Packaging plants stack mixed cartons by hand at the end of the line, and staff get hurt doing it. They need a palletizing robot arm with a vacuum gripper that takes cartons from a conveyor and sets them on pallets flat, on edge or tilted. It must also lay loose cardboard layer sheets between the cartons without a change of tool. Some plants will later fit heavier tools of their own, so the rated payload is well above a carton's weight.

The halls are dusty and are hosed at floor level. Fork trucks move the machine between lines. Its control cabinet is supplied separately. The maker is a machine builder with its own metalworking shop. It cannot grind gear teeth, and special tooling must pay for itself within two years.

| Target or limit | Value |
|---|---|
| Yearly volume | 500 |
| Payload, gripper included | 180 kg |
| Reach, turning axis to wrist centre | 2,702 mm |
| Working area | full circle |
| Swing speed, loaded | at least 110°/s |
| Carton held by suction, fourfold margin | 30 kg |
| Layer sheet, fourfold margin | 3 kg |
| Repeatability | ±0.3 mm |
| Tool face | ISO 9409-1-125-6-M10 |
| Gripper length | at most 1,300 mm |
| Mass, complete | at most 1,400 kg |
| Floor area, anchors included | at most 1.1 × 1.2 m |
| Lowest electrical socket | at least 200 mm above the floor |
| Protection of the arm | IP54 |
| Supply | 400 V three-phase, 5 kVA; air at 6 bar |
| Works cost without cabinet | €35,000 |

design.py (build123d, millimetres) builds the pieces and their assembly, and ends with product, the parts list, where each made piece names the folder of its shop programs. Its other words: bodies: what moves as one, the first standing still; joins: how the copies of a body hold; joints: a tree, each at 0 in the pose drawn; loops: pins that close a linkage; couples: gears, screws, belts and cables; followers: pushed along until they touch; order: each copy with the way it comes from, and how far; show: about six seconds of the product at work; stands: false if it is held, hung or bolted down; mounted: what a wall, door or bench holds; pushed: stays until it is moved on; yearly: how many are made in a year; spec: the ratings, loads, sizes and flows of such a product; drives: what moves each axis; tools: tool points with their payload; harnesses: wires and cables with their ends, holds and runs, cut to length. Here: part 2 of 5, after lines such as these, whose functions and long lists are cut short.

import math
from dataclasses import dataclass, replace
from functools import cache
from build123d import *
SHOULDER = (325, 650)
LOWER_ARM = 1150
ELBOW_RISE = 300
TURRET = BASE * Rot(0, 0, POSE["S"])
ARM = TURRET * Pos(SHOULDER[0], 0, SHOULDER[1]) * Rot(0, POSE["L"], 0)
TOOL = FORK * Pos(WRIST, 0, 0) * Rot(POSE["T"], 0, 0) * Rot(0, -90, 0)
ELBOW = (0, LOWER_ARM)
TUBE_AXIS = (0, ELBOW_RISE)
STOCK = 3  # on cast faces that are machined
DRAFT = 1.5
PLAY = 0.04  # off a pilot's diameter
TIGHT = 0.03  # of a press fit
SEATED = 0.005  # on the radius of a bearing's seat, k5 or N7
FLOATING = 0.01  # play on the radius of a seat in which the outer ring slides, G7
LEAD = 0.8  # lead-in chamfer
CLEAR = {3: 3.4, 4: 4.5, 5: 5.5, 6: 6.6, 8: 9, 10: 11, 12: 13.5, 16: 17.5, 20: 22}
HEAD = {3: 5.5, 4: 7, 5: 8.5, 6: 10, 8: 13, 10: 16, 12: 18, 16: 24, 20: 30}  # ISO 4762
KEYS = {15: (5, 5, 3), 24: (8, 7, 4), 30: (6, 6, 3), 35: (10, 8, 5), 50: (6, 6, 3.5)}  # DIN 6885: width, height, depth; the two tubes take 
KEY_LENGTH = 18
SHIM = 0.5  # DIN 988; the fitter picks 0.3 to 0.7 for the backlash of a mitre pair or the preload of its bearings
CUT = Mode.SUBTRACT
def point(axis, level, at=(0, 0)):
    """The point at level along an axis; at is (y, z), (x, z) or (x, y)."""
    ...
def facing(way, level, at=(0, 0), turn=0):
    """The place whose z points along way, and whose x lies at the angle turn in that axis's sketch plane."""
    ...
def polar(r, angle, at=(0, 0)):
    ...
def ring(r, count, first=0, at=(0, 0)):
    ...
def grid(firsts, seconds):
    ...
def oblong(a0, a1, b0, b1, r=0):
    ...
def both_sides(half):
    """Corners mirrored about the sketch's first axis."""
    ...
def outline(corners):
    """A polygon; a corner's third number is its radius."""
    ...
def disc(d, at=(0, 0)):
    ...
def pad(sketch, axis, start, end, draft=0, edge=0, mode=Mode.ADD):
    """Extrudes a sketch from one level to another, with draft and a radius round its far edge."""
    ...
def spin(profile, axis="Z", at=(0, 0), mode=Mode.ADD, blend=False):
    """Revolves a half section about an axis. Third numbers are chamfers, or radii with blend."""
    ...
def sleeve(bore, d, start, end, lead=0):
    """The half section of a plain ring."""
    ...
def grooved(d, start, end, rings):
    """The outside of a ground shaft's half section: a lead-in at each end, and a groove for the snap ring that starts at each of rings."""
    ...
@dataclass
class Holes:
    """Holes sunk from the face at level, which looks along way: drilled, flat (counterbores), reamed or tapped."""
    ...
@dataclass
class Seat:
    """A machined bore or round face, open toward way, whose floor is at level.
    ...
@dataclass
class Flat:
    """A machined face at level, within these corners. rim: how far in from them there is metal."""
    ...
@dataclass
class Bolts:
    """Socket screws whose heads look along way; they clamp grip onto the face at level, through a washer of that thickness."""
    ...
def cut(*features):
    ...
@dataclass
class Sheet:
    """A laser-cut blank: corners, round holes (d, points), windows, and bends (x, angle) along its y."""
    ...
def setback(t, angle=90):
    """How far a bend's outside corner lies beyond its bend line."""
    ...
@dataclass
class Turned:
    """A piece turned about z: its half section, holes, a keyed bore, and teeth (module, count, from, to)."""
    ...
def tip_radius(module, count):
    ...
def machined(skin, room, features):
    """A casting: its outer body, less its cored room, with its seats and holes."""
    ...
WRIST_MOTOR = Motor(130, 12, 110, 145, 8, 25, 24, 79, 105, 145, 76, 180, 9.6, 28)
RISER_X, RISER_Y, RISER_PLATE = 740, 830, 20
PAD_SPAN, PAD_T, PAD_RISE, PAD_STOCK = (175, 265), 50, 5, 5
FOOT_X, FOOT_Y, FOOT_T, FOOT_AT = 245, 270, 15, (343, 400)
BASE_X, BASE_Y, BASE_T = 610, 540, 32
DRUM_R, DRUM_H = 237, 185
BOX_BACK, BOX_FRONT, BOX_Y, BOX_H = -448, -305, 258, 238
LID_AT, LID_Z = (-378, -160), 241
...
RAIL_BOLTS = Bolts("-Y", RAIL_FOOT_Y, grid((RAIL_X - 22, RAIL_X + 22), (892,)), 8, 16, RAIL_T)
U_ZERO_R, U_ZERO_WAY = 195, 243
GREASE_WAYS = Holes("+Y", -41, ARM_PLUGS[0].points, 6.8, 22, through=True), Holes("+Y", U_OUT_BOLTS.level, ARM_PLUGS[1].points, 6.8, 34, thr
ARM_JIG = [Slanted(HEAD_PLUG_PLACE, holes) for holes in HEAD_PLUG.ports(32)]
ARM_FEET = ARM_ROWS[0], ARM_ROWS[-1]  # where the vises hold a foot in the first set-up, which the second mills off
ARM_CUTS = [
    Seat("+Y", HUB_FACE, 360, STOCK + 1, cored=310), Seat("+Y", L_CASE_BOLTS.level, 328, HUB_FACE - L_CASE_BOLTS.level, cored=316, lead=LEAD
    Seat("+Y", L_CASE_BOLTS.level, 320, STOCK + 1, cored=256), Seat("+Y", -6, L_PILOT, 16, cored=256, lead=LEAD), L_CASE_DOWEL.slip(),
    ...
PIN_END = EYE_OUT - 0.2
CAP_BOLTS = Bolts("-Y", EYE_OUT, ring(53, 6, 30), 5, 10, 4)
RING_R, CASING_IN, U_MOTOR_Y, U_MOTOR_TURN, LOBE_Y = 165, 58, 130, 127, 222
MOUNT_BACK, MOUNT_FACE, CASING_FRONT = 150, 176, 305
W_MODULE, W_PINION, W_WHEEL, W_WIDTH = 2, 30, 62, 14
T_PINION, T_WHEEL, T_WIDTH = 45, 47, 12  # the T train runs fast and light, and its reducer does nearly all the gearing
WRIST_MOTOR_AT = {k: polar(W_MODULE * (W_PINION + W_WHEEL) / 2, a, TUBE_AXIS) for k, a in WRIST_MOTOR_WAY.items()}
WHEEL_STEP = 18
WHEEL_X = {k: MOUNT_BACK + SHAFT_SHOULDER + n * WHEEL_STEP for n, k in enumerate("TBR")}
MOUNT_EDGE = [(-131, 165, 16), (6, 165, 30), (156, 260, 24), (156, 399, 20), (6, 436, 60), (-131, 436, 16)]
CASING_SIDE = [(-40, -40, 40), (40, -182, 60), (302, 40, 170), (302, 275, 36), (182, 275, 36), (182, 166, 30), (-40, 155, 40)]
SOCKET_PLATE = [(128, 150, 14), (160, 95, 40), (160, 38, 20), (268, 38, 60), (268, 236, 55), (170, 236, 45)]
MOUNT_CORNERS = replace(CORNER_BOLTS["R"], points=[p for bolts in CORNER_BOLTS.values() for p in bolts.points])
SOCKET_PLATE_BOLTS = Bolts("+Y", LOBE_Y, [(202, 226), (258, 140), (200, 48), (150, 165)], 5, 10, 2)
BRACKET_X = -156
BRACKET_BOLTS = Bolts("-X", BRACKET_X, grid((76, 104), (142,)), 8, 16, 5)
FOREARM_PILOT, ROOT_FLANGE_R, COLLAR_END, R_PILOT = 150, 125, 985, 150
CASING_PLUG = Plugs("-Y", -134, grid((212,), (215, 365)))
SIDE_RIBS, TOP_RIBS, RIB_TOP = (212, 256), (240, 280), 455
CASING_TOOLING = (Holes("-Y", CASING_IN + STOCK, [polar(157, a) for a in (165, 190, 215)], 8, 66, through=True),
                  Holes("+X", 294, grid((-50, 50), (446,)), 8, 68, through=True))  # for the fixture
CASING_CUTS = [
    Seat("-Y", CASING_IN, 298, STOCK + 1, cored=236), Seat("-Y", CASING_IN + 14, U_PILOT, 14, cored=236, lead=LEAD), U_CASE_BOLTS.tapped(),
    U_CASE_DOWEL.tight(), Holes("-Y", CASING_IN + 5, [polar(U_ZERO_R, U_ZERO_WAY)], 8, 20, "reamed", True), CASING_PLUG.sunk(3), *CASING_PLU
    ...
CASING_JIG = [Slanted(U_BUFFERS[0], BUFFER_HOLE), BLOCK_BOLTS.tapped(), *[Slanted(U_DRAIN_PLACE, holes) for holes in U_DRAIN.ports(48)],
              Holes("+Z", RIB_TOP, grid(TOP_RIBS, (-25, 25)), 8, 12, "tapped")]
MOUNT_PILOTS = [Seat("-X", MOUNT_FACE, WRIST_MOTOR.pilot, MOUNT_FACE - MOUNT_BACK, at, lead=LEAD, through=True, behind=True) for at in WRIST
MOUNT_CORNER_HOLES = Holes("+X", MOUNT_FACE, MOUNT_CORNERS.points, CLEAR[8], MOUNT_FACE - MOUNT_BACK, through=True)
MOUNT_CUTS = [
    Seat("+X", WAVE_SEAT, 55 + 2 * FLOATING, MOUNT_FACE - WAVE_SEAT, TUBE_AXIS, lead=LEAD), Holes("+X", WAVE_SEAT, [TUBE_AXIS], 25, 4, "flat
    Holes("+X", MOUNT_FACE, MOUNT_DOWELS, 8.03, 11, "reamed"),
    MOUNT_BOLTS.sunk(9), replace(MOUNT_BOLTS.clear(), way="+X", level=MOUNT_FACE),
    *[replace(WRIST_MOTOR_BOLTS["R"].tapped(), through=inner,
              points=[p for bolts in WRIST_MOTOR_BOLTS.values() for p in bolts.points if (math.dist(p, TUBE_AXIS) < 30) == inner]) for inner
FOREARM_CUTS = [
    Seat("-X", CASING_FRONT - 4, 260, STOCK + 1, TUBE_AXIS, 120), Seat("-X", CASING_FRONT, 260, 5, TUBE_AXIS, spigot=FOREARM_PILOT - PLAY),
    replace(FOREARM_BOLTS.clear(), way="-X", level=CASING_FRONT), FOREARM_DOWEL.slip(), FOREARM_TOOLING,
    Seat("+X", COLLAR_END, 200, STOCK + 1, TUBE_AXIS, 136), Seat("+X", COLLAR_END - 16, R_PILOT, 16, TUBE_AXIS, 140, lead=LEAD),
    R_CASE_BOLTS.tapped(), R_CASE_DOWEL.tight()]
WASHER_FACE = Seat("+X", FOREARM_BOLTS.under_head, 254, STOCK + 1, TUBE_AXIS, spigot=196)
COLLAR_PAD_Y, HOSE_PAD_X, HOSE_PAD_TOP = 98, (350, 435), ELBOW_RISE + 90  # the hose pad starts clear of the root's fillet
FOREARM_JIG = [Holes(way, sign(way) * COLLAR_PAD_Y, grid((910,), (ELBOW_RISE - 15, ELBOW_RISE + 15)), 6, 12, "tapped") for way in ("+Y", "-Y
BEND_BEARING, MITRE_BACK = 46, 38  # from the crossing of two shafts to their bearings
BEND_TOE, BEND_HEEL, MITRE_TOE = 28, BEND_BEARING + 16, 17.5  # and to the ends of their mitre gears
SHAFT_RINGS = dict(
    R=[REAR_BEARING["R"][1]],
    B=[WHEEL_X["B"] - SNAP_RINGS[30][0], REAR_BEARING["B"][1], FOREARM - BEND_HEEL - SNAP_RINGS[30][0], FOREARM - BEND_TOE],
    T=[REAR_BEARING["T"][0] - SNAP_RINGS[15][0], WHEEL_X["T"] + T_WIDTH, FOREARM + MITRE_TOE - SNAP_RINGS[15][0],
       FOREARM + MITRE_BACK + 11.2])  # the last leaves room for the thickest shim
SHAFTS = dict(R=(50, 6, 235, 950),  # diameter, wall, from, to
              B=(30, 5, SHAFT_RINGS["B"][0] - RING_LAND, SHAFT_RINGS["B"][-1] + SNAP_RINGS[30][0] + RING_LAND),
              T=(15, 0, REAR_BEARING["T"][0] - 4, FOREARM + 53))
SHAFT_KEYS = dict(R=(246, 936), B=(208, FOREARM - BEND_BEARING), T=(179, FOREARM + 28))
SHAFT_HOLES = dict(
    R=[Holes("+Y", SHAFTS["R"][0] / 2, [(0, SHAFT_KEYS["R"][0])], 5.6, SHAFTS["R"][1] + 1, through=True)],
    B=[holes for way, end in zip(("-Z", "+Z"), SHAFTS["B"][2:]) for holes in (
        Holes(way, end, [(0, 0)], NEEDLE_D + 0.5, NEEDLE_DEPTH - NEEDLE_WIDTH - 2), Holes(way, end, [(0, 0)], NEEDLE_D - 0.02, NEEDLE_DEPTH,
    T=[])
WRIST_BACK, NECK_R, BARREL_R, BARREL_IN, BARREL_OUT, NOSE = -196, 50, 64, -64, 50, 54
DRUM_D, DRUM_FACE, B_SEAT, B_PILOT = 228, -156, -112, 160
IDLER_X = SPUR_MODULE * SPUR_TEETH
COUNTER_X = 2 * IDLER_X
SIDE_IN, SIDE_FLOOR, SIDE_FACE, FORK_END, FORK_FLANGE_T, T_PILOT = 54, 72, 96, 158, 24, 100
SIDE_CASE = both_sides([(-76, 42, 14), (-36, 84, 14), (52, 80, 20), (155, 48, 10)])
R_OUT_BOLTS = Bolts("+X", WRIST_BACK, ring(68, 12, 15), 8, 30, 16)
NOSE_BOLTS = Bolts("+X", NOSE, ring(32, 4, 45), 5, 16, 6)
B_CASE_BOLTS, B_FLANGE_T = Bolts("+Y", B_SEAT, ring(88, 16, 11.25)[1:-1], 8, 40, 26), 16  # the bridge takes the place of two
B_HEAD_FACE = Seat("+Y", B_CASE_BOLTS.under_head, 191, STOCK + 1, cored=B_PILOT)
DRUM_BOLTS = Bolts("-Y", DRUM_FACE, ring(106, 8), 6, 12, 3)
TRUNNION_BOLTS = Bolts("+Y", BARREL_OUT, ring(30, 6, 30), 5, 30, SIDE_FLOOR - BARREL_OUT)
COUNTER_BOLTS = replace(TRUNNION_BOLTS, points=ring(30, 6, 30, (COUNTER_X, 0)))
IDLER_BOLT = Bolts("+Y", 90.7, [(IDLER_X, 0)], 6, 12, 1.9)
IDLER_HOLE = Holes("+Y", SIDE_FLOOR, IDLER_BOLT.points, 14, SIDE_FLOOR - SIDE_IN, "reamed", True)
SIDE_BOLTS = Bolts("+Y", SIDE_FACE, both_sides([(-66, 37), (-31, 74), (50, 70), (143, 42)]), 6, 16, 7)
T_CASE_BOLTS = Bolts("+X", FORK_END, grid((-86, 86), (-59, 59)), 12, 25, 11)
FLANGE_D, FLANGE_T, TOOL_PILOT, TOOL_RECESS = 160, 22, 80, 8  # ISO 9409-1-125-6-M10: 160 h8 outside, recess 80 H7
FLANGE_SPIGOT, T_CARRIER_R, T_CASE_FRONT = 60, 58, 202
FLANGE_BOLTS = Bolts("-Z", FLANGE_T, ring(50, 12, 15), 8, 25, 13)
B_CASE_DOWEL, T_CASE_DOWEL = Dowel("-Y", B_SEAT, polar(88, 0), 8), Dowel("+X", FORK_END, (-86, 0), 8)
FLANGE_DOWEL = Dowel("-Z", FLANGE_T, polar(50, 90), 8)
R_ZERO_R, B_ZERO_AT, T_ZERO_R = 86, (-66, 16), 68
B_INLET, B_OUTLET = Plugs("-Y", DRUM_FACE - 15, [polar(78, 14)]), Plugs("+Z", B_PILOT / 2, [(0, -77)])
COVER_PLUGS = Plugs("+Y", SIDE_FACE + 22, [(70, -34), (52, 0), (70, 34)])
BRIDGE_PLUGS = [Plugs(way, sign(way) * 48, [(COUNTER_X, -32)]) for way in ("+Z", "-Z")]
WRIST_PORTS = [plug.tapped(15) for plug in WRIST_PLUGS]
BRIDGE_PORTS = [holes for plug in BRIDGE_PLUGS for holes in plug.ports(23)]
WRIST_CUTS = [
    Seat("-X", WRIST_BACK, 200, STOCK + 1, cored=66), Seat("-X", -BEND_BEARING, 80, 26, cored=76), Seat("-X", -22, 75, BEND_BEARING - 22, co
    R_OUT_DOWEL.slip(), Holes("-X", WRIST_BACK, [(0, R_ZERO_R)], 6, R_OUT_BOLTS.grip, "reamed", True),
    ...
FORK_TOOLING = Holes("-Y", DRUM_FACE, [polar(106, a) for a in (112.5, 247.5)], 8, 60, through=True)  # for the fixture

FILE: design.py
FORK_CUTS = [
    Seat("-Y", DRUM_FACE, DRUM_D + 8, STOCK + 1, cored=186), Seat("-Y", B_SEAT, 195, B_SEAT - DRUM_FACE, cored=184, lead=LEAD),
    Seat("-Y", B_SEAT, 190, STOCK + 1, cored=150), Seat("-Y", -84, B_PILOT, 28, cored=150, lead=LEAD, through=True),
    replace(B_CASE_BOLTS.clear(), way="-Y", level=B_SEAT), B_CASE_DOWEL.tight(), DRUM_BOLTS.tapped(),
    Flat("+Y", SIDE_FACE, oblong(-82, 168, -90, 90)), Holes("+Y", SIDE_FACE, [B_ZERO_AT], 6, SIDE_FACE - SIDE_IN, "reamed", True),
    Seat("+Y", SIDE_FLOOR, 96, STOCK, cored=70), Seat("+Y", SIDE_FLOOR, 36, STOCK, (IDLER_X, 0)),
    Seat("+Y", SIDE_FLOOR - 10, 90 - 2 * SEATED, 10, cored=74, lead=LEAD), Seat("+Y", SIDE_IN, 85, 8, cored=74, through=True),
    Seat("+Y", BARREL_OUT, 71, SIDE_FLOOR + STOCK - BARREL_OUT, (COUNTER_X, 0), 42),
    Seat("+Y", 32, 50, BARREL_OUT - 32, (COUNTER_X, 0), 42, lead=LEAD, through=True),
    COUNTER_BOLTS.tapped(), IDLER_HOLE, SIDE_BOLTS.tapped(),
    Flat("+X", FORK_END, oblong(-110, 104, -80, 80)), Seat("+X", FORK_END - 4, T_PILOT, 4, cored=48, lead=LEAD), T_CASE_BOLTS.tapped(),
    T_CASE_DOWEL.tight()]
SIDE_COVER_CUTS = [Flat("-Y", SIDE_FACE, oblong(-82, 161, -90, 90)), SIDE_BOLTS.sunk(12), SIDE_BOLTS.clear(), COVER_PLUGS.tapped(8),
                   Holes("-Y", SIDE_FACE, [B_ZERO_AT], 6.6, 17, through=True)]

# ---------------------------------------------------------------- sizes: gripper
ADAPTER_T, POST_D, POST_H = 12, 65, 80
TOP_PLATE_X, TOP_PLATE_T = 400, 15
BEAM_LENGTH, BEAM, SLOT_LIP = 1160, 40, 4.3  # 40 x 80 profile, slot 8
BEAM_TOP = -ADAPTER_T - POST_H - TOP_PLATE_T
UPPER_SLOT, LOWER_SLOT, LOWER_SHIFT = BEAM_TOP - BEAM / 2, BEAM_TOP - 1.5 * BEAM, -15
TOOL_BOLTS = Bolts("-Z", 0, ring(62.5, 6), 10, 30, ADAPTER_T)  # ISO 9409-1-125-6-M10
TOOL_DOWEL = [polar(62.5, 30)]
POST_TOP_BOLTS = Bolts("+Z", -ADAPTER_T, ring(22, 4, 45), 8, 25, 8)
POST_FOOT_BOLTS = Bolts("-Z", -ADAPTER_T - POST_H, ring(22, 4, 45), 8, 20, 6)
TOP_PLATE_BOLTS = Bolts("+Z", BEAM_TOP, grid((-175, 175), (-20, 20)), 6, 25, TOP_PLATE_T)
STRAP_X = (-390, -78, 234, 394)
STRAP_BOLTS = Bolts("-Y", -BEAM, grid(STRAP_X, (UPPER_SLOT, LOWER_SLOT)), 6, 14, 4)
DISC_D, DISC_T, DISC_TILT, HANGER_T, HANGER_X = 160, 5, 45, 5, 26
FRONT_X = [-319 + 164 * k for k in range(6)]
REAR_X = [-452 + 178 * k for k in range(6)]
FRONT_STEMS, REAR_STEM = [(30, -52), (-4, 0), (30, 52)], (-58, 0)  # up the disc, along the beam
DISC_SCREWS = grid((50, 64), (HANGER_X,))
STATIONS = [TOOL * Pos(x, -BEAM, LOWER_SLOT) for x in FRONT_X] + [TOOL * Pos(x, 0, LOWER_SLOT) * Rot(0, 0, 180) for x in REAR_X]
HANGER_BOLT = Bolts("-Y", 0, [(HANGER_X, 0)], 6, 16, HANGER_T)
DISC_BOLTS = Bolts("+Z", DISC_T, DISC_SCREWS, 5, 10, HANGER_T)
EJECTOR_BOLTS = Bolts("+Y", BEAM, grid([x - 60 for x in FRONT_X], (UPPER_SLOT,)), 6, 30, 20)
VALVE_X, VALVE_H, INLET_H = -495, 30, 140
VALVE_BOLTS = Bolts("+Z", BEAM_TOP, grid((VALVE_X,), (-20, 20)), 6, 16, 6)
STEM_OUT, STEM_BACK = 32, 26
NIPPLE_D, BARB_D, CUP_COLLAR, NIPPLE_LENGTH = 7, 10.5, 6, 10  # the cup's collar snaps behind the barb's square back


# ---------------------------------------------------------------- castings
@cache
def base_skin():
    with BuildPart() as skin:
        pad(oblong(-BASE_X / 2, BASE_X / 2, -BASE_Y / 2, BASE_Y / 2, 30), "Z", -STOCK, BASE_T, 2, 4)
        spin([(0, 0), (DRUM_R + 14, 0), (DRUM_R + 14, BASE_T - 1), (DRUM_R, BASE_T + 1, 10), (DRUM_R - 4, DRUM_H + STOCK), (0, DRUM_H + STOCK)], blend=True)
        pad(oblong(BOX_FRONT - 20, -120, -172, 172, 12), "Z", 0, DRUM_H - 6, DRAFT, 8)  # cable tunnel
        pad(oblong(BOX_BACK - 30, BOX_FRONT + 4, -BOX_Y, BOX_Y, 16), "Z", -STOCK, BOX_H, 1.1, 6)
        pad(oblong(BOX_BACK - 40, BOX_BACK - STOCK, -300, 300), "Z", -10, 300, mode=CUT)
        pad(oblong(200, FRONT_PAD_X, -66, 66, 16), "Z", 0, 172, DRAFT, 10)
        for side in (-1, 1):  # swing stop blocks
            pad([(x, side * y, 8) for x, y in ((-330, 53), (-280, 68), (-280, 164), (-330, 164))], "Z", 165, LEVER_Z + LEVER_T + 2, DRAFT, 3)
        for x in (-130, 130):  # pads that lie against the installer's stops
            pad(oblong(x - 35, x + 35, -BASE_Y / 2 - 5, 10 - BASE_Y / 2, 4), "Z", -STOCK, 22, 2, 2)
        pad(disc(56, LEVER_AT), "Z", BOX_H - 2, LEVER_Z + STOCK, 3)
        pad(oblong(LID_AT[0] - 56, LID_AT[0] + 56, LID_AT[1] - 78, LID_AT[1] + 78, 10), "Z", BOX_H - 2, LID_Z + STOCK, 3)
    return skin.part


@cache
def base_room():
    with BuildPart() as room:
        spin([(0, -STOCK), (218, -STOCK), (216, 146, 14), (180, 146), (180, DRUM_H + STOCK), (0, DRUM_H + STOCK)], blend=True)
        pad(oblong(-150, 150, TUNNEL_FLOOR, 143, 12), "X", BOX_FRONT - 30, -140)
        pad(oblong(-160, 160, 0, 150), "X", *BULKHEAD, mode=CUT)
        pad(disc(TRANSIT_D, TRANSIT_AT), "X", *BULKHEAD)
        pad(oblong(-238, 238, 23, 216, 12), "X", BOX_BACK - STOCK, BOX_FRONT - 18, edge=8)
        pad(oblong(BOX_BACK - 20, BOX_BACK + 12, PLATE_SEAM - 10, PLATE_SEAM + 10, 4), "Z", 0, BOX_H, mode=CUT)  # mullion that seals the plates' seam
        pad(oblong(LID_AT[0] - 36, LID_AT[0] + 36, LID_AT[1] - 54, LID_AT[1] + 54, 10), "Z", 200, LID_Z + STOCK)
    return room.part


def make_base():
    return machined(base_skin(), base_room(), [*BASE_CUTS, *BASE_JIG])


def contour(y, points):
    points = [point("Y", y, p) for p in points]
    return Face(Wire([Edge.make_spline(points, parameters=list(range(len(points)))), Edge.make_line(points[-1], points[0])]))


def cheek(wall=0):
    """The turret's upright; with a wall, the hollow behind its outer face."""
    def inset(points):
        return [(115 + (x - 115) * (1 - wall / 365), 330 + (z - 330) * (1 - wall / 480)) for x, z in points]

    with BuildPart() as body:
        loft([contour(y - wall, inset(points)) for y, points in CHEEK.items()])
        extrude(contour(CHEEK_CROWN - wall, inset(CHEEK_EDGE)), CHEEK_CROWN - CHEEK_IN - STOCK, dir=(0, -1, 0))
        if wall:
            pad(disc(300, SHOULDER), "Y", 0, 260, mode=CUT)
        if wall == CHEEK_WALL:
            pad(disc(CABLE_HOLE_D + 24, CABLE_HOLE), "Y", CABLE_HOLE_Y, 260, mode=CUT)
            pad(CHEEK_WEB, "Z", DECK_UNDER, SHOULDER[1], mode=CUT)
    return body.part


@cache
def turret_skin():
    with BuildPart() as skin:
        add(cheek())
        add(cheek(CHEEK_WALL), mode=CUT)
        pad(CHEEK_SCOOP, "Z", 300, 850, mode=CUT)
        pad([(-285, -215, 25), (-110, -236, 100), (140, -236, 60), (250, -190, 30), (250, 190, 30), (0, 262, 420), (-285, 195, 25)],
            "Z", DECK_UNDER + STOCK, DECK_TOP, edge=4)
        for x, side in grid((-FORKLIFT_X, FORKLIFT_X), (-1, 1)):  # seats of the forklift brackets
            pad(oblong(x - 57, x + 57, DECK_UNDER + 1, DECK_TOP + 3, 10), "Y", side * 200, side * (DECK_Y + STOCK))
        pad(oblong(-355, -270, -62, 2, 28), "Z", 325, DECK_TOP - 1)
        for at, _ in STANDS:
            pad(disc(52, at), "Z", DECK_TOP - 6, STAND_Z + STOCK)
        pad(DOG, "Z", LEVER_Z + 2, 335)
        for x, y in TURRET_FEET:
            pad(oblong(x - 26, x + 26, y - 9, y + 9), "Z", LEVER_Z + 2, DECK_UNDER + 10)
        for boss in (disc(368), disc(PINION_BOSS, S_MOTOR_AT)):  # on the reducer, and under the pinion
            pad(boss, "Z", DECK_UNDER - STOCK, DECK_TOP - 10)
        pad(disc(2 * GEAR_CASE_R - 44), "Z", DECK_TOP - 2, GEAR_CASE_TOP - STOCK, 6, 14)
        pad([(-40, -108, 8), (128, -108, 8), (128, -66, 8), (70, -24, 30), (55, 55, 40), (18, 68, 30), (-68, 68, 60), (-68, -12, 10)],
            "Z", DECK_TOP - 2, GEAR_CASE_TOP + STOCK)
        pad([(*p, 26) for p in ring(130, 4, S_MOTOR_TURN + 45, S_MOTOR_AT)], "Z", DECK_TOP - 2, S_MOTOR_Z + STOCK)
        pad([(190, 322), (456, 322, 60), (456, 444, 60), (300, 444, 60), (190, 350)], "Y", 142, PIN_FACE + 10, edge=12)  # balancer lug
        for seat, roots in zip(L_BUFFERS, ([(310, 440), (240, 385)], [(430, 410), (350, 440)])):  # noses for the buffers
            pad([beside(seat, -26), beside(seat, 26), *roots], "Y", STOP_Y - 32, STOP_Y + 32)
        pad(disc(112, PIVOT), "Y", PIN_FACE + 26, PIN_FACE - STOCK)
        pad(disc(280, SHOULDER), "Y", CHEEK_IN + 10, CHEEK_IN - STOCK)
        pad(oblong(280, 370, 790, 850, 5), "Y", 96, 132)  # lug for the gauge pin
        pad(oblong(112, 150, 768, 792, 4), "Y", 96, 132)
        pad([(118, 790), (144, 790), (144, 826), (286, 826), (286, 844), (118, 844)], "Y", 97, 131)
        pad(oblong(16, 278, 826, 850), "Y", 96, 194)  # the vises hold this bar, which is then milled off
        pad([(-270, 56), (-312, 84, 8), (-312, 156, 8), (-270, 184)], "Z", DECK_UNDER - 8, DECK_UNDER + 20)  # lug for the gauge pin
        for x in (-45, 45):  # pads for the user's equipment
            pad(oblong(x - 18, x + 18, 398, 488, 14), "Y", 228, PAD_Y, 4)
        pad(oblong(-50, 50, S_INLET_Z - 14, S_INLET_Z + 14, 12), "Y", 228, PAD_Y, 4)
        pad(oblong(-18, 18, DECK_TOP - 10, S_INLET_Z + 18, 8), "Y", 230, 100)  # duct from the grease inlet
        spin([(0, L_MOTOR_Y + STOCK), (136, L_MOTOR_Y + STOCK, 4), (141, 260), (0, 260)], "Y", SHOULDER, CUT, True)
        pad(disc(CABLE_HOLE_D - 2, CABLE_HOLE), "Y", 260, 170, 2, mode=CUT)
    return skin.part


@cache
def turret_room():
    with BuildPart() as room:
        pad(disc(GEAR_ROOM - 2 * STOCK), "Z", DECK_UNDER - STOCK, 358, edge=6)
        pad([(110, 350), (130, 350), (130, S_INLET_Z - 9), (205, S_INLET_Z - 9), (205, S_INLET_Z + 9), (110, S_INLET_Z + 9, 8)], "X", -9, 9)
        pad(disc(CABLE_TUBE - 6), "Z", 350, GEAR_CASE_TOP + STOCK)
        spin([(0, PINION_FLOOR), (PINION_ROOM / 2, PINION_FLOOR, 5), (PINION_ROOM / 2, 362), (68, 362, 8), (68, 404, 8), (46, 404),
              (46, S_MOTOR_Z + STOCK), (0, S_MOTOR_Z + STOCK)], "Z", S_MOTOR_AT, blend=True)
        pad(disc(108, SHOULDER), "Y", CHEEK_IN - STOCK, L_MOTOR_Y + STOCK)
        pad([(262, -52, 10), (345, -52, 10), (345, -14, 6), (420, -14, 10), (420, 122, 10), (262, 122, 10)], "Z", 320, 396, edge=6)
        pad(oblong(310, 420, -14, 122, 10), "Z", 380, 416, edge=6)
        pad(disc(40, PIVOT), "Y", PIN_FACE - STOCK, 0)
    return room.part


def make_turret():
    return machined(turret_skin(), turret_room(), [*TURRET_CUTS, *GRIP_BAR_CUTS, *L_ZERO_CUTS, *TURRET_JIG])


@cache
def forklift_skin():
    """A loop for a fork, with a lifting eye above and a web to its foot."""
    with BuildPart() as skin:
        pad(oblong(378, 574, 386, 512, 26), "X", 0, 31, 2, 7)
        pad([(418, 500), (550, 500), (484, 632, 42)], "X", 0, 13, 2, 8)
        pad([(DECK_Y + 20, 306), (330, 306, 30), (345, 300, 10), (450, 312, 20), (545, 392), (385, 400), (372, 372, 12), (DECK_Y + 20, 354)], "X", 0, 10, 2, 3)
        pad(oblong(393, 559, 401, 497, 14), "X", 32, 0, 2, mode=CUT)
        pad([(452, 513, 3), (516, 513, 3), (484, 585, 20)], "X", 14, 0, 2, mode=CUT)
        pad(disc(42, (372, 340)), "X", 11, 0, 2, mode=CUT)
        pad([(0, 303), (34, 304, 10), (FORKLIFT_FOOT / 2, 314, 8), (FORKLIFT_FOOT / 2, 346, 8), (26, 360, 10), (0, 361)],
            "Y", DECK_Y - STOCK, FORKLIFT_BOLTS.under_head + 3)
        for y, side in ((DECK_Y - STOCK, 1), (FORKLIFT_BOLTS.under_head + 3, -1)):  # draft on the foot
            pad([(5 - 5 * side, y), (60, y), (60, y + 1.5 * side)], "Z", 300, 364, mode=CUT)
        mirror(about=Plane.YZ)
    return skin.part


@cache
def make_forklift_bracket():
    return machined(forklift_skin(), None, FORKLIFT_CUTS)


def arm_half(row, wall=0):
    """Half of the lower arm's section, drafted both ways from the parting."""
    _, half, near, far, near_r, far_r = row
    lean = math.tan(math.radians(2))
    half, near, far = half - wall, near + wall, far - wall
    return [(half - lean * (ARM_PARTING - near), near, max(near_r - wall, 4)), (half, ARM_PARTING),
            (half - lean * (far - ARM_PARTING), far, max(far_r - wall, 4))]


def arm_section(row, wall=0):
    half = arm_half(row, wall)
    return Pos(-ARM_SWAY * math.sin(math.pi * row[0] / LOWER_ARM) ** 2, 0, row[0]) * outline(half + [(-x, *rest) for x, *rest in half[::-1]])


def stop_lug(angle, side):
    """A lug on the hub whose face lies on a radius at that angle, with its ramp toward rising (1) or falling (-1) angles."""
    root, tip = 172, L_STOP_R + 10
    return [polar(root, angle), (*polar(tip, angle), 4), (*polar(tip, angle + 7 * side), 12), polar(root, angle + 35 * side)]


@cache
def arm_skin():
    with BuildPart() as skin:
        loft([arm_section(row) for row in ARM_ROWS])
        for row, way in ((ARM_ROWS[0], 1), (ARM_ROWS[-1], -1)):  # hub and head
            revolve(Pos(0, 0, row[0]) * outline([(0, row[2]), *arm_half(row), (0, row[3])]), Axis((0, 0, row[0]), (0, way, 0)), 180)
        pad(oblong(-30, 30, -ARM_ROWS[0][1] - STOCK, -170), "Y", ARM_PARTING, ARM_PARTING + 30, 2)  # gate pad
        lugs = [stop_lug(L_LUGS[0], -1), stop_lug(L_LUGS[1], 1), [(112, 880), (152, 912, 6), (152, 945, 6), (112, 956)]]
        for lug, y in grid(lugs, (STOP_Y - BUFFER_D / 2, STOP_Y + BUFFER_D / 2)):
            pad(lug, "Y", ARM_PARTING, y, 2)
        for y in (U_BACK_STOP.position.Y - BUFFER_D / 2, U_BACK_STOP.position.Y + BUFFER_D / 2):  # pad for the upper stop of U
            pad([(-118, 940), (*beside(U_BACK_STOP, 28), 6), (*beside(U_BACK_STOP, -28), 6), (-118, 1060)], "Y", ARM_PARTING, y, 2)
        pad(disc(24, (-142, LOWER_ARM)), "Y", ARM_PARTING, ARM_ROWS[-1][2], 2, 2)  # datum boss
        for at, r, way, face in (((0, 0), L_ZERO_R, 90, HUB_FACE), (ELBOW, U_ZERO_R, U_ZERO_WAY, HEAD_FACE)):  # pads for the gauge pin
            pad(Pos(*polar(r, way, at)) * Rot(0, 0, way) * outline(both_sides([(-42, 48), (26, 32, 8)])), "Y", ARM_PARTING, face + STOCK, 2)
        pad(disc(356), "Y", 56, HUB_FACE + STOCK, 2)
        pad(disc(311, ELBOW), "Y", 44, HEAD_FACE + STOCK, 2)
        spin([(0, -30), (66, -30), (60, -42), (42, -52, 14), (39, PIN_FACE - STOCK), (0, PIN_FACE - STOCK)], "Y", ARM_PIN, blend=True)
        pad(oblong(RAIL_X - 42, RAIL_X + 42, 866, 910, 10), "Y", -32, RAIL_FOOT_Y - STOCK, 4)
        spin([(0, -41), (130, -41, 6), (132, 13), (160, 13), (162, 80), (0, 80)], "Y", mode=CUT, blend=True)  # reducer rooms
        spin([(0, -19), (130, -19, 6), (131, 10), (144.5, 10, 3), (146.5, 70), (0, 70)], "Y", ELBOW, CUT, True)
        for z, *_ in ARM_FEET:
            pad(oblong(-46, 46, z - 12, z + 12), "Y", -50, PIN_FACE - STOCK, 1.1)
        pad(disc(COVER_D + 14, ARM_PIN), "Y", 95, COVER_Y + STOCK, 4, mode=CUT)
        for angle in U_POCKETS:
            lens = Pos(*polar(86, angle, ELBOW)) * Rot(0, 0, angle) * outline([(-32, 0, 70), (0, -78, 9), (32, 0, 70), (0, 78, 9)])
            pad(lens, "Y", -58, -48, 10, mode=CUT)
    return skin.part


@cache
def arm_room():
    with BuildPart() as room:
        loft([arm_section(row, 15) for row in ARM_ROWS[2:-2]])
        pad(disc(362), "Y", -100, 100, mode=CUT)
        pad(disc(326, ELBOW), "Y", -100, 100, mode=CUT)
        pad(oblong(-40, 40, 18, 44, 8), "Z", 150, 200)  # necks, by which the cores of the two reducer rooms carry the long core's ends
        pad(oblong(-40, 40, -10, 32, 8), "Z", LOWER_ARM - 180, LOWER_ARM - 120)
        pad(disc(COVER_D + 40, ARM_PIN), "Y", 100, COVER_Y - 18, mode=CUT)
        pad(disc(84, ARM_PIN), "Y", -60, -14, mode=CUT)
        pad(disc(96, ARM_PIN), "Y", 20, COVER_Y + STOCK)
        pad(disc(40, ARM_PIN), "Y", PIN_FACE - STOCK, 0)
    return room.part


def make_lower_arm():
    return machined(arm_skin(), arm_room(), [*ARM_CUTS, *GREASE_WAYS, *ARM_JIG])


def gear_case():
    with BuildPart() as case:
        pad(MOUNT_EDGE, "X", MOUNT_FACE - STOCK, MOUNT_FACE + 12)
        pad([(y, z, 46) for y, z, _ in MOUNT_EDGE], "X", MOUNT_FACE + 6, 264, 7, 22)
        spin([(0, 225), (131, 225), (131, CASING_FRONT + STOCK), (0, CASING_FRONT + STOCK)], "X", TUBE_AXIS)
    return case.part


@cache
def casing_skin():
    with BuildPart() as skin:
        pad(CASING_SIDE, "Y", CASING_IN + STOCK, LOBE_Y - STOCK, edge=24)
        fillet(skin.faces().sort_by(Axis.Y)[0].edges(), 20)
        pad(disc(2 * RING_R), "Y", CASING_IN + STOCK, LOBE_Y - STOCK, DRAFT)
        pad([(60, 140), (200, 140), (200, 250), (172, 240, 20), (125, 178, 60)], "Y", 150, LOBE_Y - STOCK)  # shoulder behind the socket plate
        pad(SOCKET_PLATE, "Y", LOBE_Y - 10, LOBE_Y + STOCK)
        pad([(-200, 112), (-30, 132, 200), (122, LOBE_Y - 2), (122, 260), (-200, 260)], "Z", -200, 260, mode=CUT)  # the rim falls to the rear
        spin([(0, 112), (147, 112, 5), (151, 240), (0, 240)], "Y", mode=CUT, blend=True)
        pad(disc(236), "Y", 112, U_MOTOR_Y + STOCK, 3)  # the motor's seat
        pad([(178, -20, 12), (268, 62, 30), (268, 140, 12), (140, 140, 12), (180, 60, 100)], "Y", CASING_IN, CASING_IN + 11, 25, mode=CUT)
        add(gear_case())
        pad(oblong(184, 300, 230, 330, 36), "Y", 100, 176, edge=24)
        for at in MOUNT_CORNERS.points:
            pad(disc(22, at), "X", MOUNT_FACE + 6, MOUNT_FACE + 28, DRAFT, 4)
        add(U_BUFFERS[0] * Solid.make_cone(BUFFER_D / 2 + 3, BUFFER_D / 2 + 2, 26, Plane((0, 0, -26))))
        pad(disc(294), "Y", CASING_IN + 10, CASING_IN - STOCK)
        for x in TOP_RIBS:  # ribs for the user's equipment
            pad(oblong(x - 11, x + 11, -70, 76, 6), "Z", 395, RIB_TOP, 2, 3)
        for x in SIDE_RIBS:
            pad(oblong(x - 12, x + 12, 305, 386, 10), "Y", 100, 186, DRAFT)
            pad(oblong(x - 13, x + 13, 250, 333, 10), "Y", 140, LOBE_Y, DRAFT)
        pad(oblong(167, 197, -38, 44, 8), "Y", 185, LOBE_Y + STOCK, DRAFT)  # pad for a hose clamp
        for at, d in zip(CASING_PLUG.points, (36, 22)):
            pad(disc(d, at), "Y", -110, CASING_PLUG.level - 2, 3)
        pad(oblong(BRACKET_X - STOCK, -80, *BLOCK_Y[1:], 6), "Z", 124, BLOCK_SEAT + STOCK)  # seat of the cable bracket and the stop block
        pad(oblong(-150, -100, 62, 110, 6), "Z", 60, 130)
        pad([(-125, -100), (-112, -188, 6), (-62, -188, 6), (-50, -150)], "Y", CASING_IN + 5, CASING_IN + 25)  # lug for the gauge pin
    return skin.part

@cache
def casing_room():
    with BuildPart() as room:
        pad([(150, -62, 6), (283, 50, 150), (283, 250, 14), (200, 250, 14), (200, 150, 6), (90, 150)], "Y", 84, LOBE_Y - 20)
        pad(disc(326), "Y", 60, 240, mode=CUT)
        pad([(80, 182), (130, 212), (80, 212)], "Z", 100, 160, mode=CUT)  # keeps the wall under the falling rim
        add(gear_case(), mode=CUT)
        pad([(172, 70, 16), (248, 60, 30), (248, 212, 30), (186, 212, 16), (166, 150, 30)], "Y", 165, LOBE_Y + STOCK)
        pad(oblong(158, 204, 66, 124, 16), "X", 60, 200)  # cable way from the motor's pocket
        spin([(0, CASING_IN - STOCK), (122, CASING_IN - STOCK), (121, 98, 4), (54, 98), (54, U_MOTOR_Y + STOCK), (0, U_MOTOR_Y + STOCK)], "Y", blend=True)
        pad([(-109, 187, 36), (0, 187, 36), (134, 272, 56), (134, 382, 36), (3, 414, 36), (-109, 414, 36)], "X", MOUNT_FACE - STOCK, 246, 5, 6)
        pad(disc(2 * tip_radius(W_MODULE, T_PINION) + 4 * STOCK, WRIST_MOTOR_AT["T"]), "X", MOUNT_FACE - STOCK, WHEEL_X["T"] + W_WIDTH + 2 * STOCK)
        spin([(0, 240), (36, 240), (36, 284), (68, 284, 6), (68, CASING_FRONT + STOCK), (0, CASING_FRONT + STOCK)], "X", TUBE_AXIS, blend=True)
    return room.part


def make_elbow_casing():
    return machined(casing_skin(), casing_room(), [*CASING_CUTS, *CASING_TOOLING, *CASING_JIG])


def make_motor_mount():
    with BuildPart() as mount:
        pad(MOUNT_EDGE, "X", MOUNT_BACK, MOUNT_FACE)
        cut(*MOUNT_PILOTS, MOUNT_CORNER_HOLES, *MOUNT_CUTS)
    return mount.part


@cache
def forearm_skin():
    start, end = CASING_FRONT - 4 - STOCK, COLLAR_END + STOCK
    with BuildPart() as skin:
        spin([(0, start), (ROOT_FLANGE_R, start), (ROOT_FLANGE_R, WASHER_FACE.level + STOCK, 2), (81, WASHER_FACE.level + STOCK, 12), (79, 485, 20),
              (73, 502, 20), (68, 862, 10), (96, 868, 5), (96, 892), (94, 894), (94, end), (0, end)], "X", TUBE_AXIS, blend=True)
        pad(oblong(*HOSE_PAD_X, -34, 34, 6), "Z", ELBOW_RISE + 60, HOSE_PAD_TOP, 3, 3)  # pad for a hose clamp
        for side in (-1, 1):  # pads for hose clamps
            pad(oblong(812, 850, ELBOW_RISE - 30, ELBOW_RISE + 30, 8), "Y", side * 56, side * 74, 8)
            pad(oblong(898, 922, ELBOW_RISE - 26, ELBOW_RISE + 26, 5), "Y", side * 88, side * COLLAR_PAD_Y, 8)
        for way, side in grid("YZ", (-1, 1)):  # flats for the vise
            across, level = TUBE_AXIS[::-1] if way == "Y" else TUBE_AXIS
            pad(oblong(925, end, across - 26, across + 26), way, level + side * 92, level + side * 96, mode=CUT)
    return skin.part


@cache
def forearm_room():
    start, end = CASING_FRONT - 4 - STOCK, COLLAR_END + STOCK
    with BuildPart() as room:
        spin([(0, start), (65, start), (64, 480, 20), (59, 505, 20), (54, 868, 10), (76, 884, 8), (76, 950), (72, 962), (72, end), (0, end)], "X", TUBE_AXIS, blend=True)
    return room.part


def make_forearm():
    return machined(forearm_skin(), forearm_room(), [*FOREARM_CUTS, WASHER_FACE, *FOREARM_JIG])


@cache
def wrist_skin():
    with BuildPart() as skin:
        spin([(0, WRIST_BACK - STOCK), (80, WRIST_BACK - STOCK), (80, R_OUT_BOLTS.under_head, 2), (58, R_OUT_BOLTS.under_head, 3),
              (NECK_R, -155, 30), (NECK_R - 1, -20), (43, 20), (41, NOSE + STOCK), (0, NOSE + STOCK)], "X", blend=True)
        pad(disc(2 * BARREL_R), "Y", BARREL_IN - STOCK, -42, edge=6)
        pad(oblong(-58, 50, -57, 57, 40), "Y", -50, BARREL_OUT - STOCK, edge=10)
        pad(disc(80), "Y", 30, BARREL_OUT + STOCK)
        pad(disc(20, B_ZERO_AT), "Y", 38, BARREL_OUT + STOCK)
        for lug in (oblong(-24, 24, 70, R_ZERO_R + 8, 5), oblong(66, 86, -32, 32, 3)):  # for the gauge pin, and for a hose clamp
            pad(lug, "X", WRIST_BACK - STOCK, R_OUT_BOLTS.under_head)
        pad([(R_OUT_BOLTS.under_head - 1, 46), (R_OUT_BOLTS.under_head - 1, 79), (-138, 46)], "Y", -6, 6)  # rib
    return skin.part


@cache
def wrist_room():
    with BuildPart() as room:
        spin([(0, WRIST_BACK - STOCK), (41, WRIST_BACK - STOCK), (41, -72), (38, -68), (38, -45), (35.5, -45), (35.5, -10),
              (23, -10), (23, NOSE + STOCK), (0, NOSE + STOCK)], "X")
        spin([(0, BARREL_IN - STOCK), (35.5, BARREL_IN - STOCK), (35.5, -20), (22, -20), (22, BARREL_OUT + STOCK), (0, BARREL_OUT + STOCK)], "Y")
        pad(oblong(-40, 37, -42, 42, 26), "Y", -40, 33)
    return room.part


def make_wrist_body():
    return machined(wrist_skin(), wrist_room(), [*WRIST_CUTS, *WRIST_PORTS])


@cache
def fork_skin():
    with BuildPart() as skin:
        spin([(0, DRUM_FACE - STOCK), (DRUM_D / 2, DRUM_FACE - STOCK), (DRUM_D / 2, -100, 8), (100, -96, 4), (98, -84, 3), (0, -84)], "Y", blend=True)
        pad(both_sides([(20, 104), (146, 70, 8)]), "Y", -87, -116, edge=10)
        pad(oblong(-104, SIDE_FACE + STOCK, -74, 74, 14), "X", FORK_END - FORK_FLANGE_T, FORK_END + STOCK)
        pad(disc(68, (COUNTER_X, 0)), "Y", -60, SIDE_IN + 2)  # bridge round the last mitre pair
        pad(disc(78, (COUNTER_X, 0)), "Y", SIDE_IN + 2, 30, edge=4)
        pad(both_sides([(98, 28), (140, 62)]), "Y", -90, SIDE_IN + 2)
        pad(SIDE_CASE, "Y", SIDE_FACE + STOCK, SIDE_IN, edge=6)
        for plug in BRIDGE_PLUGS:
            pad(disc(21, plug.points[0]), "Z", 0, plug.level, DRAFT)
    return skin.part


@cache
def fork_room():
    with BuildPart() as room:
        spin([(0, DRUM_FACE - STOCK), (94, DRUM_FACE - STOCK), (94, B_SEAT - STOCK), (77, B_SEAT - STOCK), (77, -84), (0, -84)], "Y")
        pad(both_sides([(-56, 30, 14), (-26, 62, 14), (48, 58, 20), (149, 30, 34)]), "Y", SIDE_FACE + STOCK, SIDE_FLOOR + 2)
        pad(disc(74, (COUNTER_X, 0)), "Y", SIDE_FACE + STOCK, SIDE_FLOOR + 2)
        pad(disc(78), "Y", SIDE_IN, SIDE_FACE)
        spin([(0, -56), (26.5, -56, 8), (26.5, 33), (22, 33), (22, SIDE_FACE), (0, SIDE_FACE)], "Y", (COUNTER_X, 0), blend=True)
        pad(disc(52), "X", COUNTER_X, FORK_END + STOCK)
    return room.part


def make_tilting_housing():
    return machined(fork_skin(), fork_room(), [*FORK_CUTS, B_HEAD_FACE, FORK_TOOLING, *BRIDGE_PORTS])


@cache
def gear_cover_skin():
    with BuildPart() as skin:
        pad(SIDE_CASE, "Y", SIDE_FACE - STOCK, SIDE_FACE + 9, 2)
        loft([Pos(0, SIDE_FACE + rise, 0) * (Plane.XZ * outline(both_sides(half))) for rise, half in (
            (9, [(-73, 40, 8), (-35, 81, 8), (52, 77, 8), (152, 46, 8)]), (22, [(-52, 32, 4), (-24, 62, 4), (48, 58, 4), (134, 32, 4)]))])
        pad(both_sides([(-50, 28, 14), (-22, 58, 14), (46, 54, 20), (134, 28, 14)]), "Y", SIDE_FACE - STOCK, SIDE_FACE + 14, 15, mode=CUT)
    return skin.part


def make_gear_cover():
    return machined(gear_cover_skin(), None, SIDE_COVER_CUTS)


# ---------------------------------------------------------------- turned pieces
PINION_SPACER = Turned(sleeve(WRIST_MOTOR.shaft + 0.1, 40, 0, WHEEL_STEP, 0.5), keyed=WRIST_MOTOR.shaft)
SPUR_Y = (79, 93)
SMALL_SEAT = 17.5 - SEATED  # bearings 6202 and 30202
CONE_WIDTH, CUP_WIDTH, TAPER_WIDTH = 11, 10, 11.75  # taper roller bearing 30202; a pair stands back to back in each cartridge
IDLER_PIN = Turned([(0, SIDE_IN), ((IDLER_HOLE.d + TIGHT) / 2, SIDE_IN, LEAD), ((IDLER_HOLE.d + TIGHT) / 2, SIDE_FLOOR), (10.5, SIDE_FLOOR), (10.5, 80), (7.5, 80),
                    (7.5, IDLER_BOLT.level, 0.5), (0, IDLER_BOLT.level)], [replace(IDLER_BOLT, way="+Z", points=[(0, 0)]).tapped()])
CARTRIDGE = Turned([(SMALL_SEAT, MITRE_BACK, 0.5), (25 - PLAY / 2, MITRE_BACK, LEAD), (25 - PLAY / 2, BARREL_OUT), (35, BARREL_OUT, 0.5), (35, SIDE_FLOOR, LEAD),
                    (SMALL_SEAT, SIDE_FLOOR, 0.5), (SMALL_SEAT, SIDE_FLOOR - TAPER_WIDTH), (15, SIDE_FLOOR - TAPER_WIDTH), (15, MITRE_BACK + TAPER_WIDTH),
                    (SMALL_SEAT, MITRE_BACK + TAPER_WIDTH)], [replace(TRUNNION_BOLTS, way="+Z").clear()])
# each end of a cross shaft stops short of its gear's face, so that the screw there clamps gear and cone against the collar
COLLAR = MITRE_BACK + CONE_WIDTH, SIDE_FLOOR - CONE_WIDTH - SHIM
CROSS_BOLT, TOE_BOLT = Bolts("+Z", SPUR_Y[1] - 0.4, [(0, 0)], 6, 10, 2), Bolts("-Z", MITRE_TOE + 0.4, [(0, 0)], 6, 10, 2)
CROSS_SHAFT = Turned([(0, TOE_BOLT.level), (7.5, TOE_BOLT.level, 0.5), (7.5, COLLAR[0]), (10, COLLAR[0]), (10, COLLAR[1]), (7.5, COLLAR[1]),
                      (7.5, CROSS_BOLT.level, 0.5), (0, CROSS_BOLT.level)], [CROSS_BOLT.tapped(), TOE_BOLT.tapped()])
CROSS_KEYS = (28, 82)
SLEEVE_PLAY = 0.2  # end play of the sleeve, so that the roll carrier seats on the wrist body's flange
BEARING_SLEEVE = Turned(oblong(36, 39.95, WRIST_BACK + 6 + SLEEVE_PLAY, -BEND_BEARING - 16, 0.5))
NOSE_CAP = Turned([(0, 55), (14, 55), (14, 49), (17.5 + FLOATING, 49), (17.5 + FLOATING, MITRE_BACK, 0.5), (26 - PLAY / 2, MITRE_BACK, LEAD), (26 - PLAY / 2, NOSE),
                   (38, NOSE), (38, NOSE + 6, 1), (26, NOSE + 6), (26, NOSE + 10, 2), (0, NOSE + 10)], [replace(NOSE_BOLTS, way="+Z").clear()])
ROUND_COVER_BOLTS = replace(DRUM_BOLTS, way="+Z", level=0)
ROUND_COVER = Turned([(0, 5), (88, 5), (88, -4), (97.5 - PLAY, -4, LEAD), (97.5 - PLAY, 0), (DRUM_D / 2, 0), (DRUM_D / 2, 9, 1), (96, 9), (86, 15), (0, 15)],
                     [ROUND_COVER_BOLTS.sunk(6), ROUND_COVER_BOLTS.clear(), replace(B_INLET, way="+Z", level=15).tapped(10)])
GUIDE_TUBE = Turned([(45, 170, 4), ((CABLE_TUBE - PLAY) / 2, 170, 2), ((CABLE_TUBE - PLAY) / 2, GEAR_CASE_TOP), (68, GEAR_CASE_TOP),
                     (68, TUBE_BOLTS.under_head, 0.5), (45, TUBE_BOLTS.under_head, 4)], [TUBE_BOLTS.clear()])
PIN_TOP = PIN_FACE - PIN_END
BALANCER_PIN = Turned([(0, -PIN_SEAT), (PIN_D / 2 + TIGHT, -PIN_SEAT, 1), (PIN_D / 2 + TIGHT, 0), (29, 0), (29, 5.8), ((PIN_D - 0.06) / 2, 5.8),
                       ((PIN_D - 0.06) / 2, PIN_TOP, 1), (0, PIN_TOP)], [Holes("+Z", PIN_TOP, [(0, 0)], 12, 24, "tapped")])
PIVOT_CAP = Turned([(0, 19), (40 + PLAY, 19), (40 + PLAY, 0, 0.5), (59, 0), (59, CAP_BOLTS.grip, 0.5), (48, CAP_BOLTS.grip), (48, 22, 2), (0, 22)],
                   [replace(CAP_BOLTS.clear(), way="-Z", level=0)])
RAIL_SPACER = Turned(sleeve(13.5, 58, 0, PIN_END - RAIL_Y, 0.5))
LEVER_BUSH = Turned([(CLEAR[LEVER_BOLT.d] / 2, -BUSH_SPIGOT), (LEVER_BORE / 2 - PLAY, -BUSH_SPIGOT, 0.5), (LEVER_BORE / 2 - PLAY, LEVER_T + LEVER_PLAY),
                     (19, LEVER_T + LEVER_PLAY), (19, BUSH_TOP, 1), (CLEAR[LEVER_BOLT.d] / 2, BUSH_TOP)],
                    [Holes("+Z", BUSH_TOP, [(0, 0)], HEAD[LEVER_BOLT.d] + 1, BUSH_SINK, "flat")])
TOOL_FLANGE = Turned([(0, TOOL_RECESS), (TOOL_PILOT / 2, TOOL_RECESS), (TOOL_PILOT / 2, 0, 0.5), (FLANGE_D / 2, 0, 1), (FLANGE_D / 2, FLANGE_T, 1),
                      ((FLANGE_SPIGOT - PLAY) / 2, FLANGE_T), ((FLANGE_SPIGOT - PLAY) / 2, FLANGE_T + 4, LEAD), (0, FLANGE_T + 4)],
                     [FLANGE_BOLTS.sunk(9), FLANGE_BOLTS.clear(), TOOL_BOLTS.tapped(FLANGE_T), Holes("-Z", 0, TOOL_DOWEL, 10, 11, "reamed"),
                      replace(FLANGE_DOWEL.slip(FLANGE_T), way="-Z", level=0), Holes("-Z", 0, [(0, -T_ZERO_R)], 6, FLANGE_T, "reamed", True)])
ADAPTER = Turned([(0, -ADAPTER_T), (86, -ADAPTER_T, 1), (86, 0, 0.5), ((TOOL_PILOT - PLAY) / 2, 0), ((TOOL_PILOT - PLAY) / 2, 5, LEAD), (0, 5)],
                 [POST_TOP_BOLTS.sunk(9), POST_TOP_BOLTS.clear(), replace(TOOL_BOLTS.clear(), way="+Z", level=0),
                  Holes("+Z", 0, TOOL_DOWEL, 10.03, ADAPTER_T, "reamed", True), Holes("+Z", 0, [(0, -T_ZERO_R)], 9, ADAPTER_T, through=True)])
POST = Turned([(0, POST_FOOT_BOLTS.level), (POST_D / 2, POST_FOOT_BOLTS.level, 0.5), (POST_D / 2, -ADAPTER_T, 0.5), (0, -ADAPTER_T)],
              [POST_TOP_BOLTS.tapped(), POST_FOOT_BOLTS.tapped()])


@cache
def make_pinion_spacer():
    return PINION_SPACER.part()


def make_idler_pin():
    return IDLER_PIN.part()


@cache
def make_cartridge():
    return CARTRIDGE.part()


def make_bearing_sleeve():
    return BEARING_SLEEVE.part()


def make_nose_cap():
    return NOSE_CAP.part()


def make_round_cover():
    return ROUND_COVER.part()


def make_guide_tube():
    return GUIDE_TUBE.part()


@cache
def make_balancer_pin():
    return BALANCER_PIN.part()


def make_pivot_cap():
    return PIVOT_CAP.part()


def make_rail_spacer():
    return RAIL_SPACER.part()


def make_lever_bush():
    return LEVER_BUSH.part()


def make_tool_flange():
    return TOOL_FLANGE.part()


def make_adapter():
    return ADAPTER.part()


def make_post():
    return POST.part()


def keyseat(d, z):
    """The outline of a keyseat on the +x side of a shaft along z."""
    half = KEYS[d][0] / 2
    with BuildSketch() as slot:
        with Locations((0, z)):
            SlotOverall(KEY_LENGTH, 2 * half, rotation=90)
    return slot.face()


def keyed_shaft(profile, d, keys, holes=()):
    with BuildPart() as shaft:
        spin(profile)
        cut(*holes)
        for z in keys:
            pad(keyseat(d, z), "X", d / 2 - KEYS[d][2], d / 2, mode=CUT)
    return shaft.part


def long_shaft(name):
    d, wall, start, end = SHAFTS[name]
    inside = d / 2 - wall if wall else 0
    return keyed_shaft([(inside, start), *grooved(d, start, end, SHAFT_RINGS[name]), (inside, end)], d, SHAFT_KEYS[name], SHAFT_HOLES[name])


def make_roll_shaft():
    return long_shaft("R")


def make_bend_shaft():
    return long_shaft("B")


def make_twist_shaft():
    return long_shaft("T")


@cache
def make_cross_shaft():
    return keyed_shaft(CROSS_SHAFT.profile, 15, CROSS_KEYS, CROSS_SHAFT.holes)


# ---------------------------------------------------------------- sheet and plate
POWER_SOCKET, SIGNAL_SOCKET, BUS_SOCKET, AIR_INLET, EARTH_AT, BOARD_AT = (148, 58), (148, 118), (92, 170), (158, 198), (20, 100), (-105, 130)
SPARE_INLET = (124, 198)  # for a second air line; it is plugged
BOARD_X, BOARD_Y, BOARD_T, BOARD_RISE = 110, 80, 1.6, 12
BOARD_HOLES = grid((-50, 50), (-35, 35))
SOCKET_SCREWS = grid((-65, 65), (-16, 16))  # bulkhead housing, size 24 B
BACK_PLATE = BOX_BACK - PLATE_BOLTS.grip
SOCKET_BOLTS = Bolts("-X", BACK_PLATE, [(y + a, z + b) for y, z in (POWER_SOCKET, SIGNAL_SOCKET) for a, b in SOCKET_SCREWS], 4, 8, 4)
STANDOFFS = [(BOARD_AT[0] + a, BOARD_AT[1] + b) for a, b in BOARD_HOLES]
BOARD_BOLTS = Bolts("+X", BACK_PLATE + BOARD_RISE, STANDOFFS, 3, 6, BOARD_T)
EARTH_WASHER = 0.5
EARTH_BOLT = Bolts("+X", BOX_BACK, [EARTH_AT], 4, 6, EARTH_WASHER + 1)
UNION_THREAD, UNION_FLATS, UNION_BACK, AIR_HOSE = 16, 19, 16, 8  # push-in bulkhead union M16x1 for 8 mm hose
BLANK_COVER = Sheet(2, oblong(-24, 24, -32, 32, 4), [(CLEAR[4], grid((-17, 17), (-25, 25)))])  # over the place of a further socket
ENTRY_COVER = Sheet(2, oblong(-42, 42, -42, 42, 4), [(CLEAR[4], grid((-35, 35), (-35, 35)))])  # over the entry for the user's cables
BLANK_AT, ENTRY_AT = (212, 184), (-84, 74)
BLANK_BOLTS, ENTRY_BOLTS = (Bolts("-X", BACK_PLATE, [(y + a, z + b) for a, b in cover.holes[0][1]], 4, 6, cover.t)
                            for cover, (y, z) in ((BLANK_COVER, BLANK_AT), (ENTRY_COVER, ENTRY_AT)))


def window(at, width, height):
    return oblong(at[0] - width / 2, at[0] + width / 2, at[1] - height / 2, at[1] + height / 2, 2)


CONNECTOR_PLATE = Sheet(PLATE_BOLTS.grip, oblong(PLATE_SEAM + 0.25, PLATE_Y, *PLATE_Z, 3),
                        [(6.6, PLATE_BOLTS.points), (20.2, [BUS_SOCKET]), (UNION_THREAD + 0.2, [AIR_INLET, SPARE_INLET])],
                        [window(POWER_SOCKET, 112, 36), window(SIGNAL_SOCKET, 112, 36), window(BLANK_AT, 22, 38)],
                        taps=[(4, SOCKET_BOLTS.points + BLANK_BOLTS.points)])
BOARD_PLATE = Sheet(PLATE_BOLTS.grip, oblong(-PLATE_Y, PLATE_SEAM - 0.25, *PLATE_Z, 3), [(6.6, BOARD_PLATE_BOLTS.points), (4.2, STANDOFFS)],
                    [window(ENTRY_AT, 40, 28)], taps=[(4, ENTRY_BOLTS.points + EARTH_BOLT.points)])
BATTERY_BOLTS = Bolts("+Z", LID_BOLTS.under_head, grid((LID_AT[0],), (LID_AT[1] - 44, LID_AT[1] + 44)), 4, 8, 4)
BATTERY_LID = Sheet(LID_BOLTS.grip, oblong(LID_AT[0] - 54, LID_AT[0] + 54, LID_AT[1] - 75, LID_AT[1] + 75, 8), [(5.5, LID_BOLTS.points)],
                    [oblong(LID_AT[0] - 21, LID_AT[0] + 21, LID_AT[1] - 34, LID_AT[1] + 34, 2)], taps=[(4, BATTERY_BOLTS.points)])
PAD_WINDOWS = [sorted((side * (PAD_SPAN[0] - 0.2), side * (PAD_SPAN[1] + 0.2))) for side in (-1, 1)]
RISER_TOP = Sheet(RISER_PLATE, oblong(-RISER_X / 2, RISER_X / 2, -RISER_Y / 2, RISER_Y / 2, 3), [(100, [(0, 0)])],  # the hole drains the cable well
                  [oblong(*xs, *ys) for xs, ys in grid(PAD_WINDOWS, PAD_WINDOWS)])
RISER_FOOT = Sheet(FOOT_T, oblong(-FOOT_X / 2, FOOT_X / 2, -FOOT_Y / 2, FOOT_Y / 2, 5), [(18, grid((-80, 80), (-95, 95))[1:])])  # the fourth corner lies under the frame
STOP_LEVER = Sheet(LEVER_T, both_sides([(-24, LEVER_HALF, 20), (120, LEVER_HALF), (166, 10, 8)]), [(LEVER_BORE, [(0, 0)])])
FRONT_PLATE = Sheet(FRONT_BOLTS.grip, oblong(-50, 50, -50, 50, 5), [(5.5, FRONT_BOLTS.points)])
KEEPER = Sheet(5, 58, [(13.5, [(0, 0)])])
ARM_COVER = Sheet(2, COVER_D, [(5.5, ring(57, 4, 45))])
USER_SOCKETS, AIR_OUTLET = [(220, 182), (222, 140), (205, 92)], (187, 168)
USER_PLATE = Sheet(2, SOCKET_PLATE, [(5.5, SOCKET_PLATE_BOLTS.points), (20.2, USER_SOCKETS), (UNION_THREAD + 0.2, [AIR_OUTLET])])
STRAP = Sheet(4, oblong(-15, 15, LOWER_SLOT - 16, UPPER_SLOT + 18, 3), [(6.6, grid((0,), (UPPER_SLOT, LOWER_SLOT)))])
FRONT_DISC = Sheet(DISC_T, DISC_D, [(10.2, FRONT_STEMS), (6, grid((-40,), (-40, 40))), (5, [(u, -v) for u, v in DISC_SCREWS])], taps=[(5, DISC_SCREWS)])
REAR_DISC = Sheet(DISC_T, DISC_D, [(10.2, [REAR_STEM])], taps=[(5, DISC_SCREWS)])

STAND_T = STAND_BOLTS.grip
STAND_BEND = 30 + STAND_T - setback(STAND_T)
STAND_MIDDLE = STAND_BEND - setback(STAND_T) + STAND_RISE
CLAMP_STAND = Sheet(STAND_T, oblong(-14, STAND_MIDDLE + 54, -23, 23, 5), [(6.6, grid((0,), (-13, 13)))], bends=[(STAND_BEND, 90)],
                    taps=[(5, grid((STAND_MIDDLE - CLAMP_SCREWS, STAND_MIDDLE + CLAMP_SCREWS), (0,)))])
STAND_PLACES = [TURRET * facing("+Z", STAND_Z, at, turn + 90) for at, turn in STANDS]

GUARD_T = GUARD_BOLTS.grip
GUARD_BEND = -69 - setback(GUARD_T)
GUARD_ZERO = GUARD_BEND - setback(GUARD_T) - GEAR_CASE_TOP  # the blank's x at the turret's z = 0
CABLE_GUARD = Sheet(GUARD_T, [(-106, 34, 4), (-106, -124, 4), *[(GUARD_ZERO + z, -x, 8) for x, z in [(124, 600), (28, 682), (-56, 652), (-56, 460), (-34, 420)]]],
                    [(6.6, [(y, -x) for x, y in GUARD_BOLTS.points])], bends=[(GUARD_BEND, 90)])

RAIL_KNEE = 860
RAIL_BENDS = RAIL_KNEE - setback(RAIL_T), RAIL_KNEE + RAIL_FOOT_Y - RAIL_Y + RAIL_T - 3 * setback(RAIL_T)
RAIL_HOLES = RAIL_BENDS[1] - setback(RAIL_T) + RAIL_BOLTS.points[0][1] - RAIL_KNEE + RAIL_T
HARNESS_RAIL = Sheet(RAIL_T, [(305, -54, 8), (825, -54, 8), (840, -38), (RAIL_HOLES + 15, -38, 6), (RAIL_HOLES + 15, 38, 6), (840, 38), (825, 54, 8),
                              (758, 54, 8), (733, 24, 8), (390, 24, 8), (365, 54, 8), (305, 54, 8)],
                     [(9, grid((RAIL_HOLES,), (-22, 22))), (13.5, [(ARM_PIN[1], RAIL_X)])], bends=[(RAIL_BENDS[0], -90), (RAIL_BENDS[1], 90)],
                     taps=[(5, grid(RAIL_CLAMPS, (-CLAMP_SCREWS, CLAMP_SCREWS)))])
RAIL_PLACE = ARM * facing("-Y", RAIL_Y, (RAIL_X, 0), 90)

BRACKET_T, BRACKET_SIDE = BRACKET_BOLTS.grip, 139
BRACKET_BEND = BRACKET_SIDE - setback(BRACKET_T)
LEG_ZERO = BRACKET_BEND - setback(BRACKET_T) - BRACKET_X + BRACKET_T  # the blank's x at the casing's x = 0
LEG_CLAMP, LEG_TURN, REAR_CLAMP = (LEG_ZERO - 84, 103), 40, (16, 220)  # the clamp leans back to ease the bundle's bend
MOTOR_GUARD_BOLTS = Bolts("-X", BRACKET_X - BRACKET_T, grid((-85, -55), (268,)), 5, 10, BRACKET_T)
BRACKET_ARCH = BLOCK_UNDER - 2  # it clears the lower arm with the buffer pressed flat
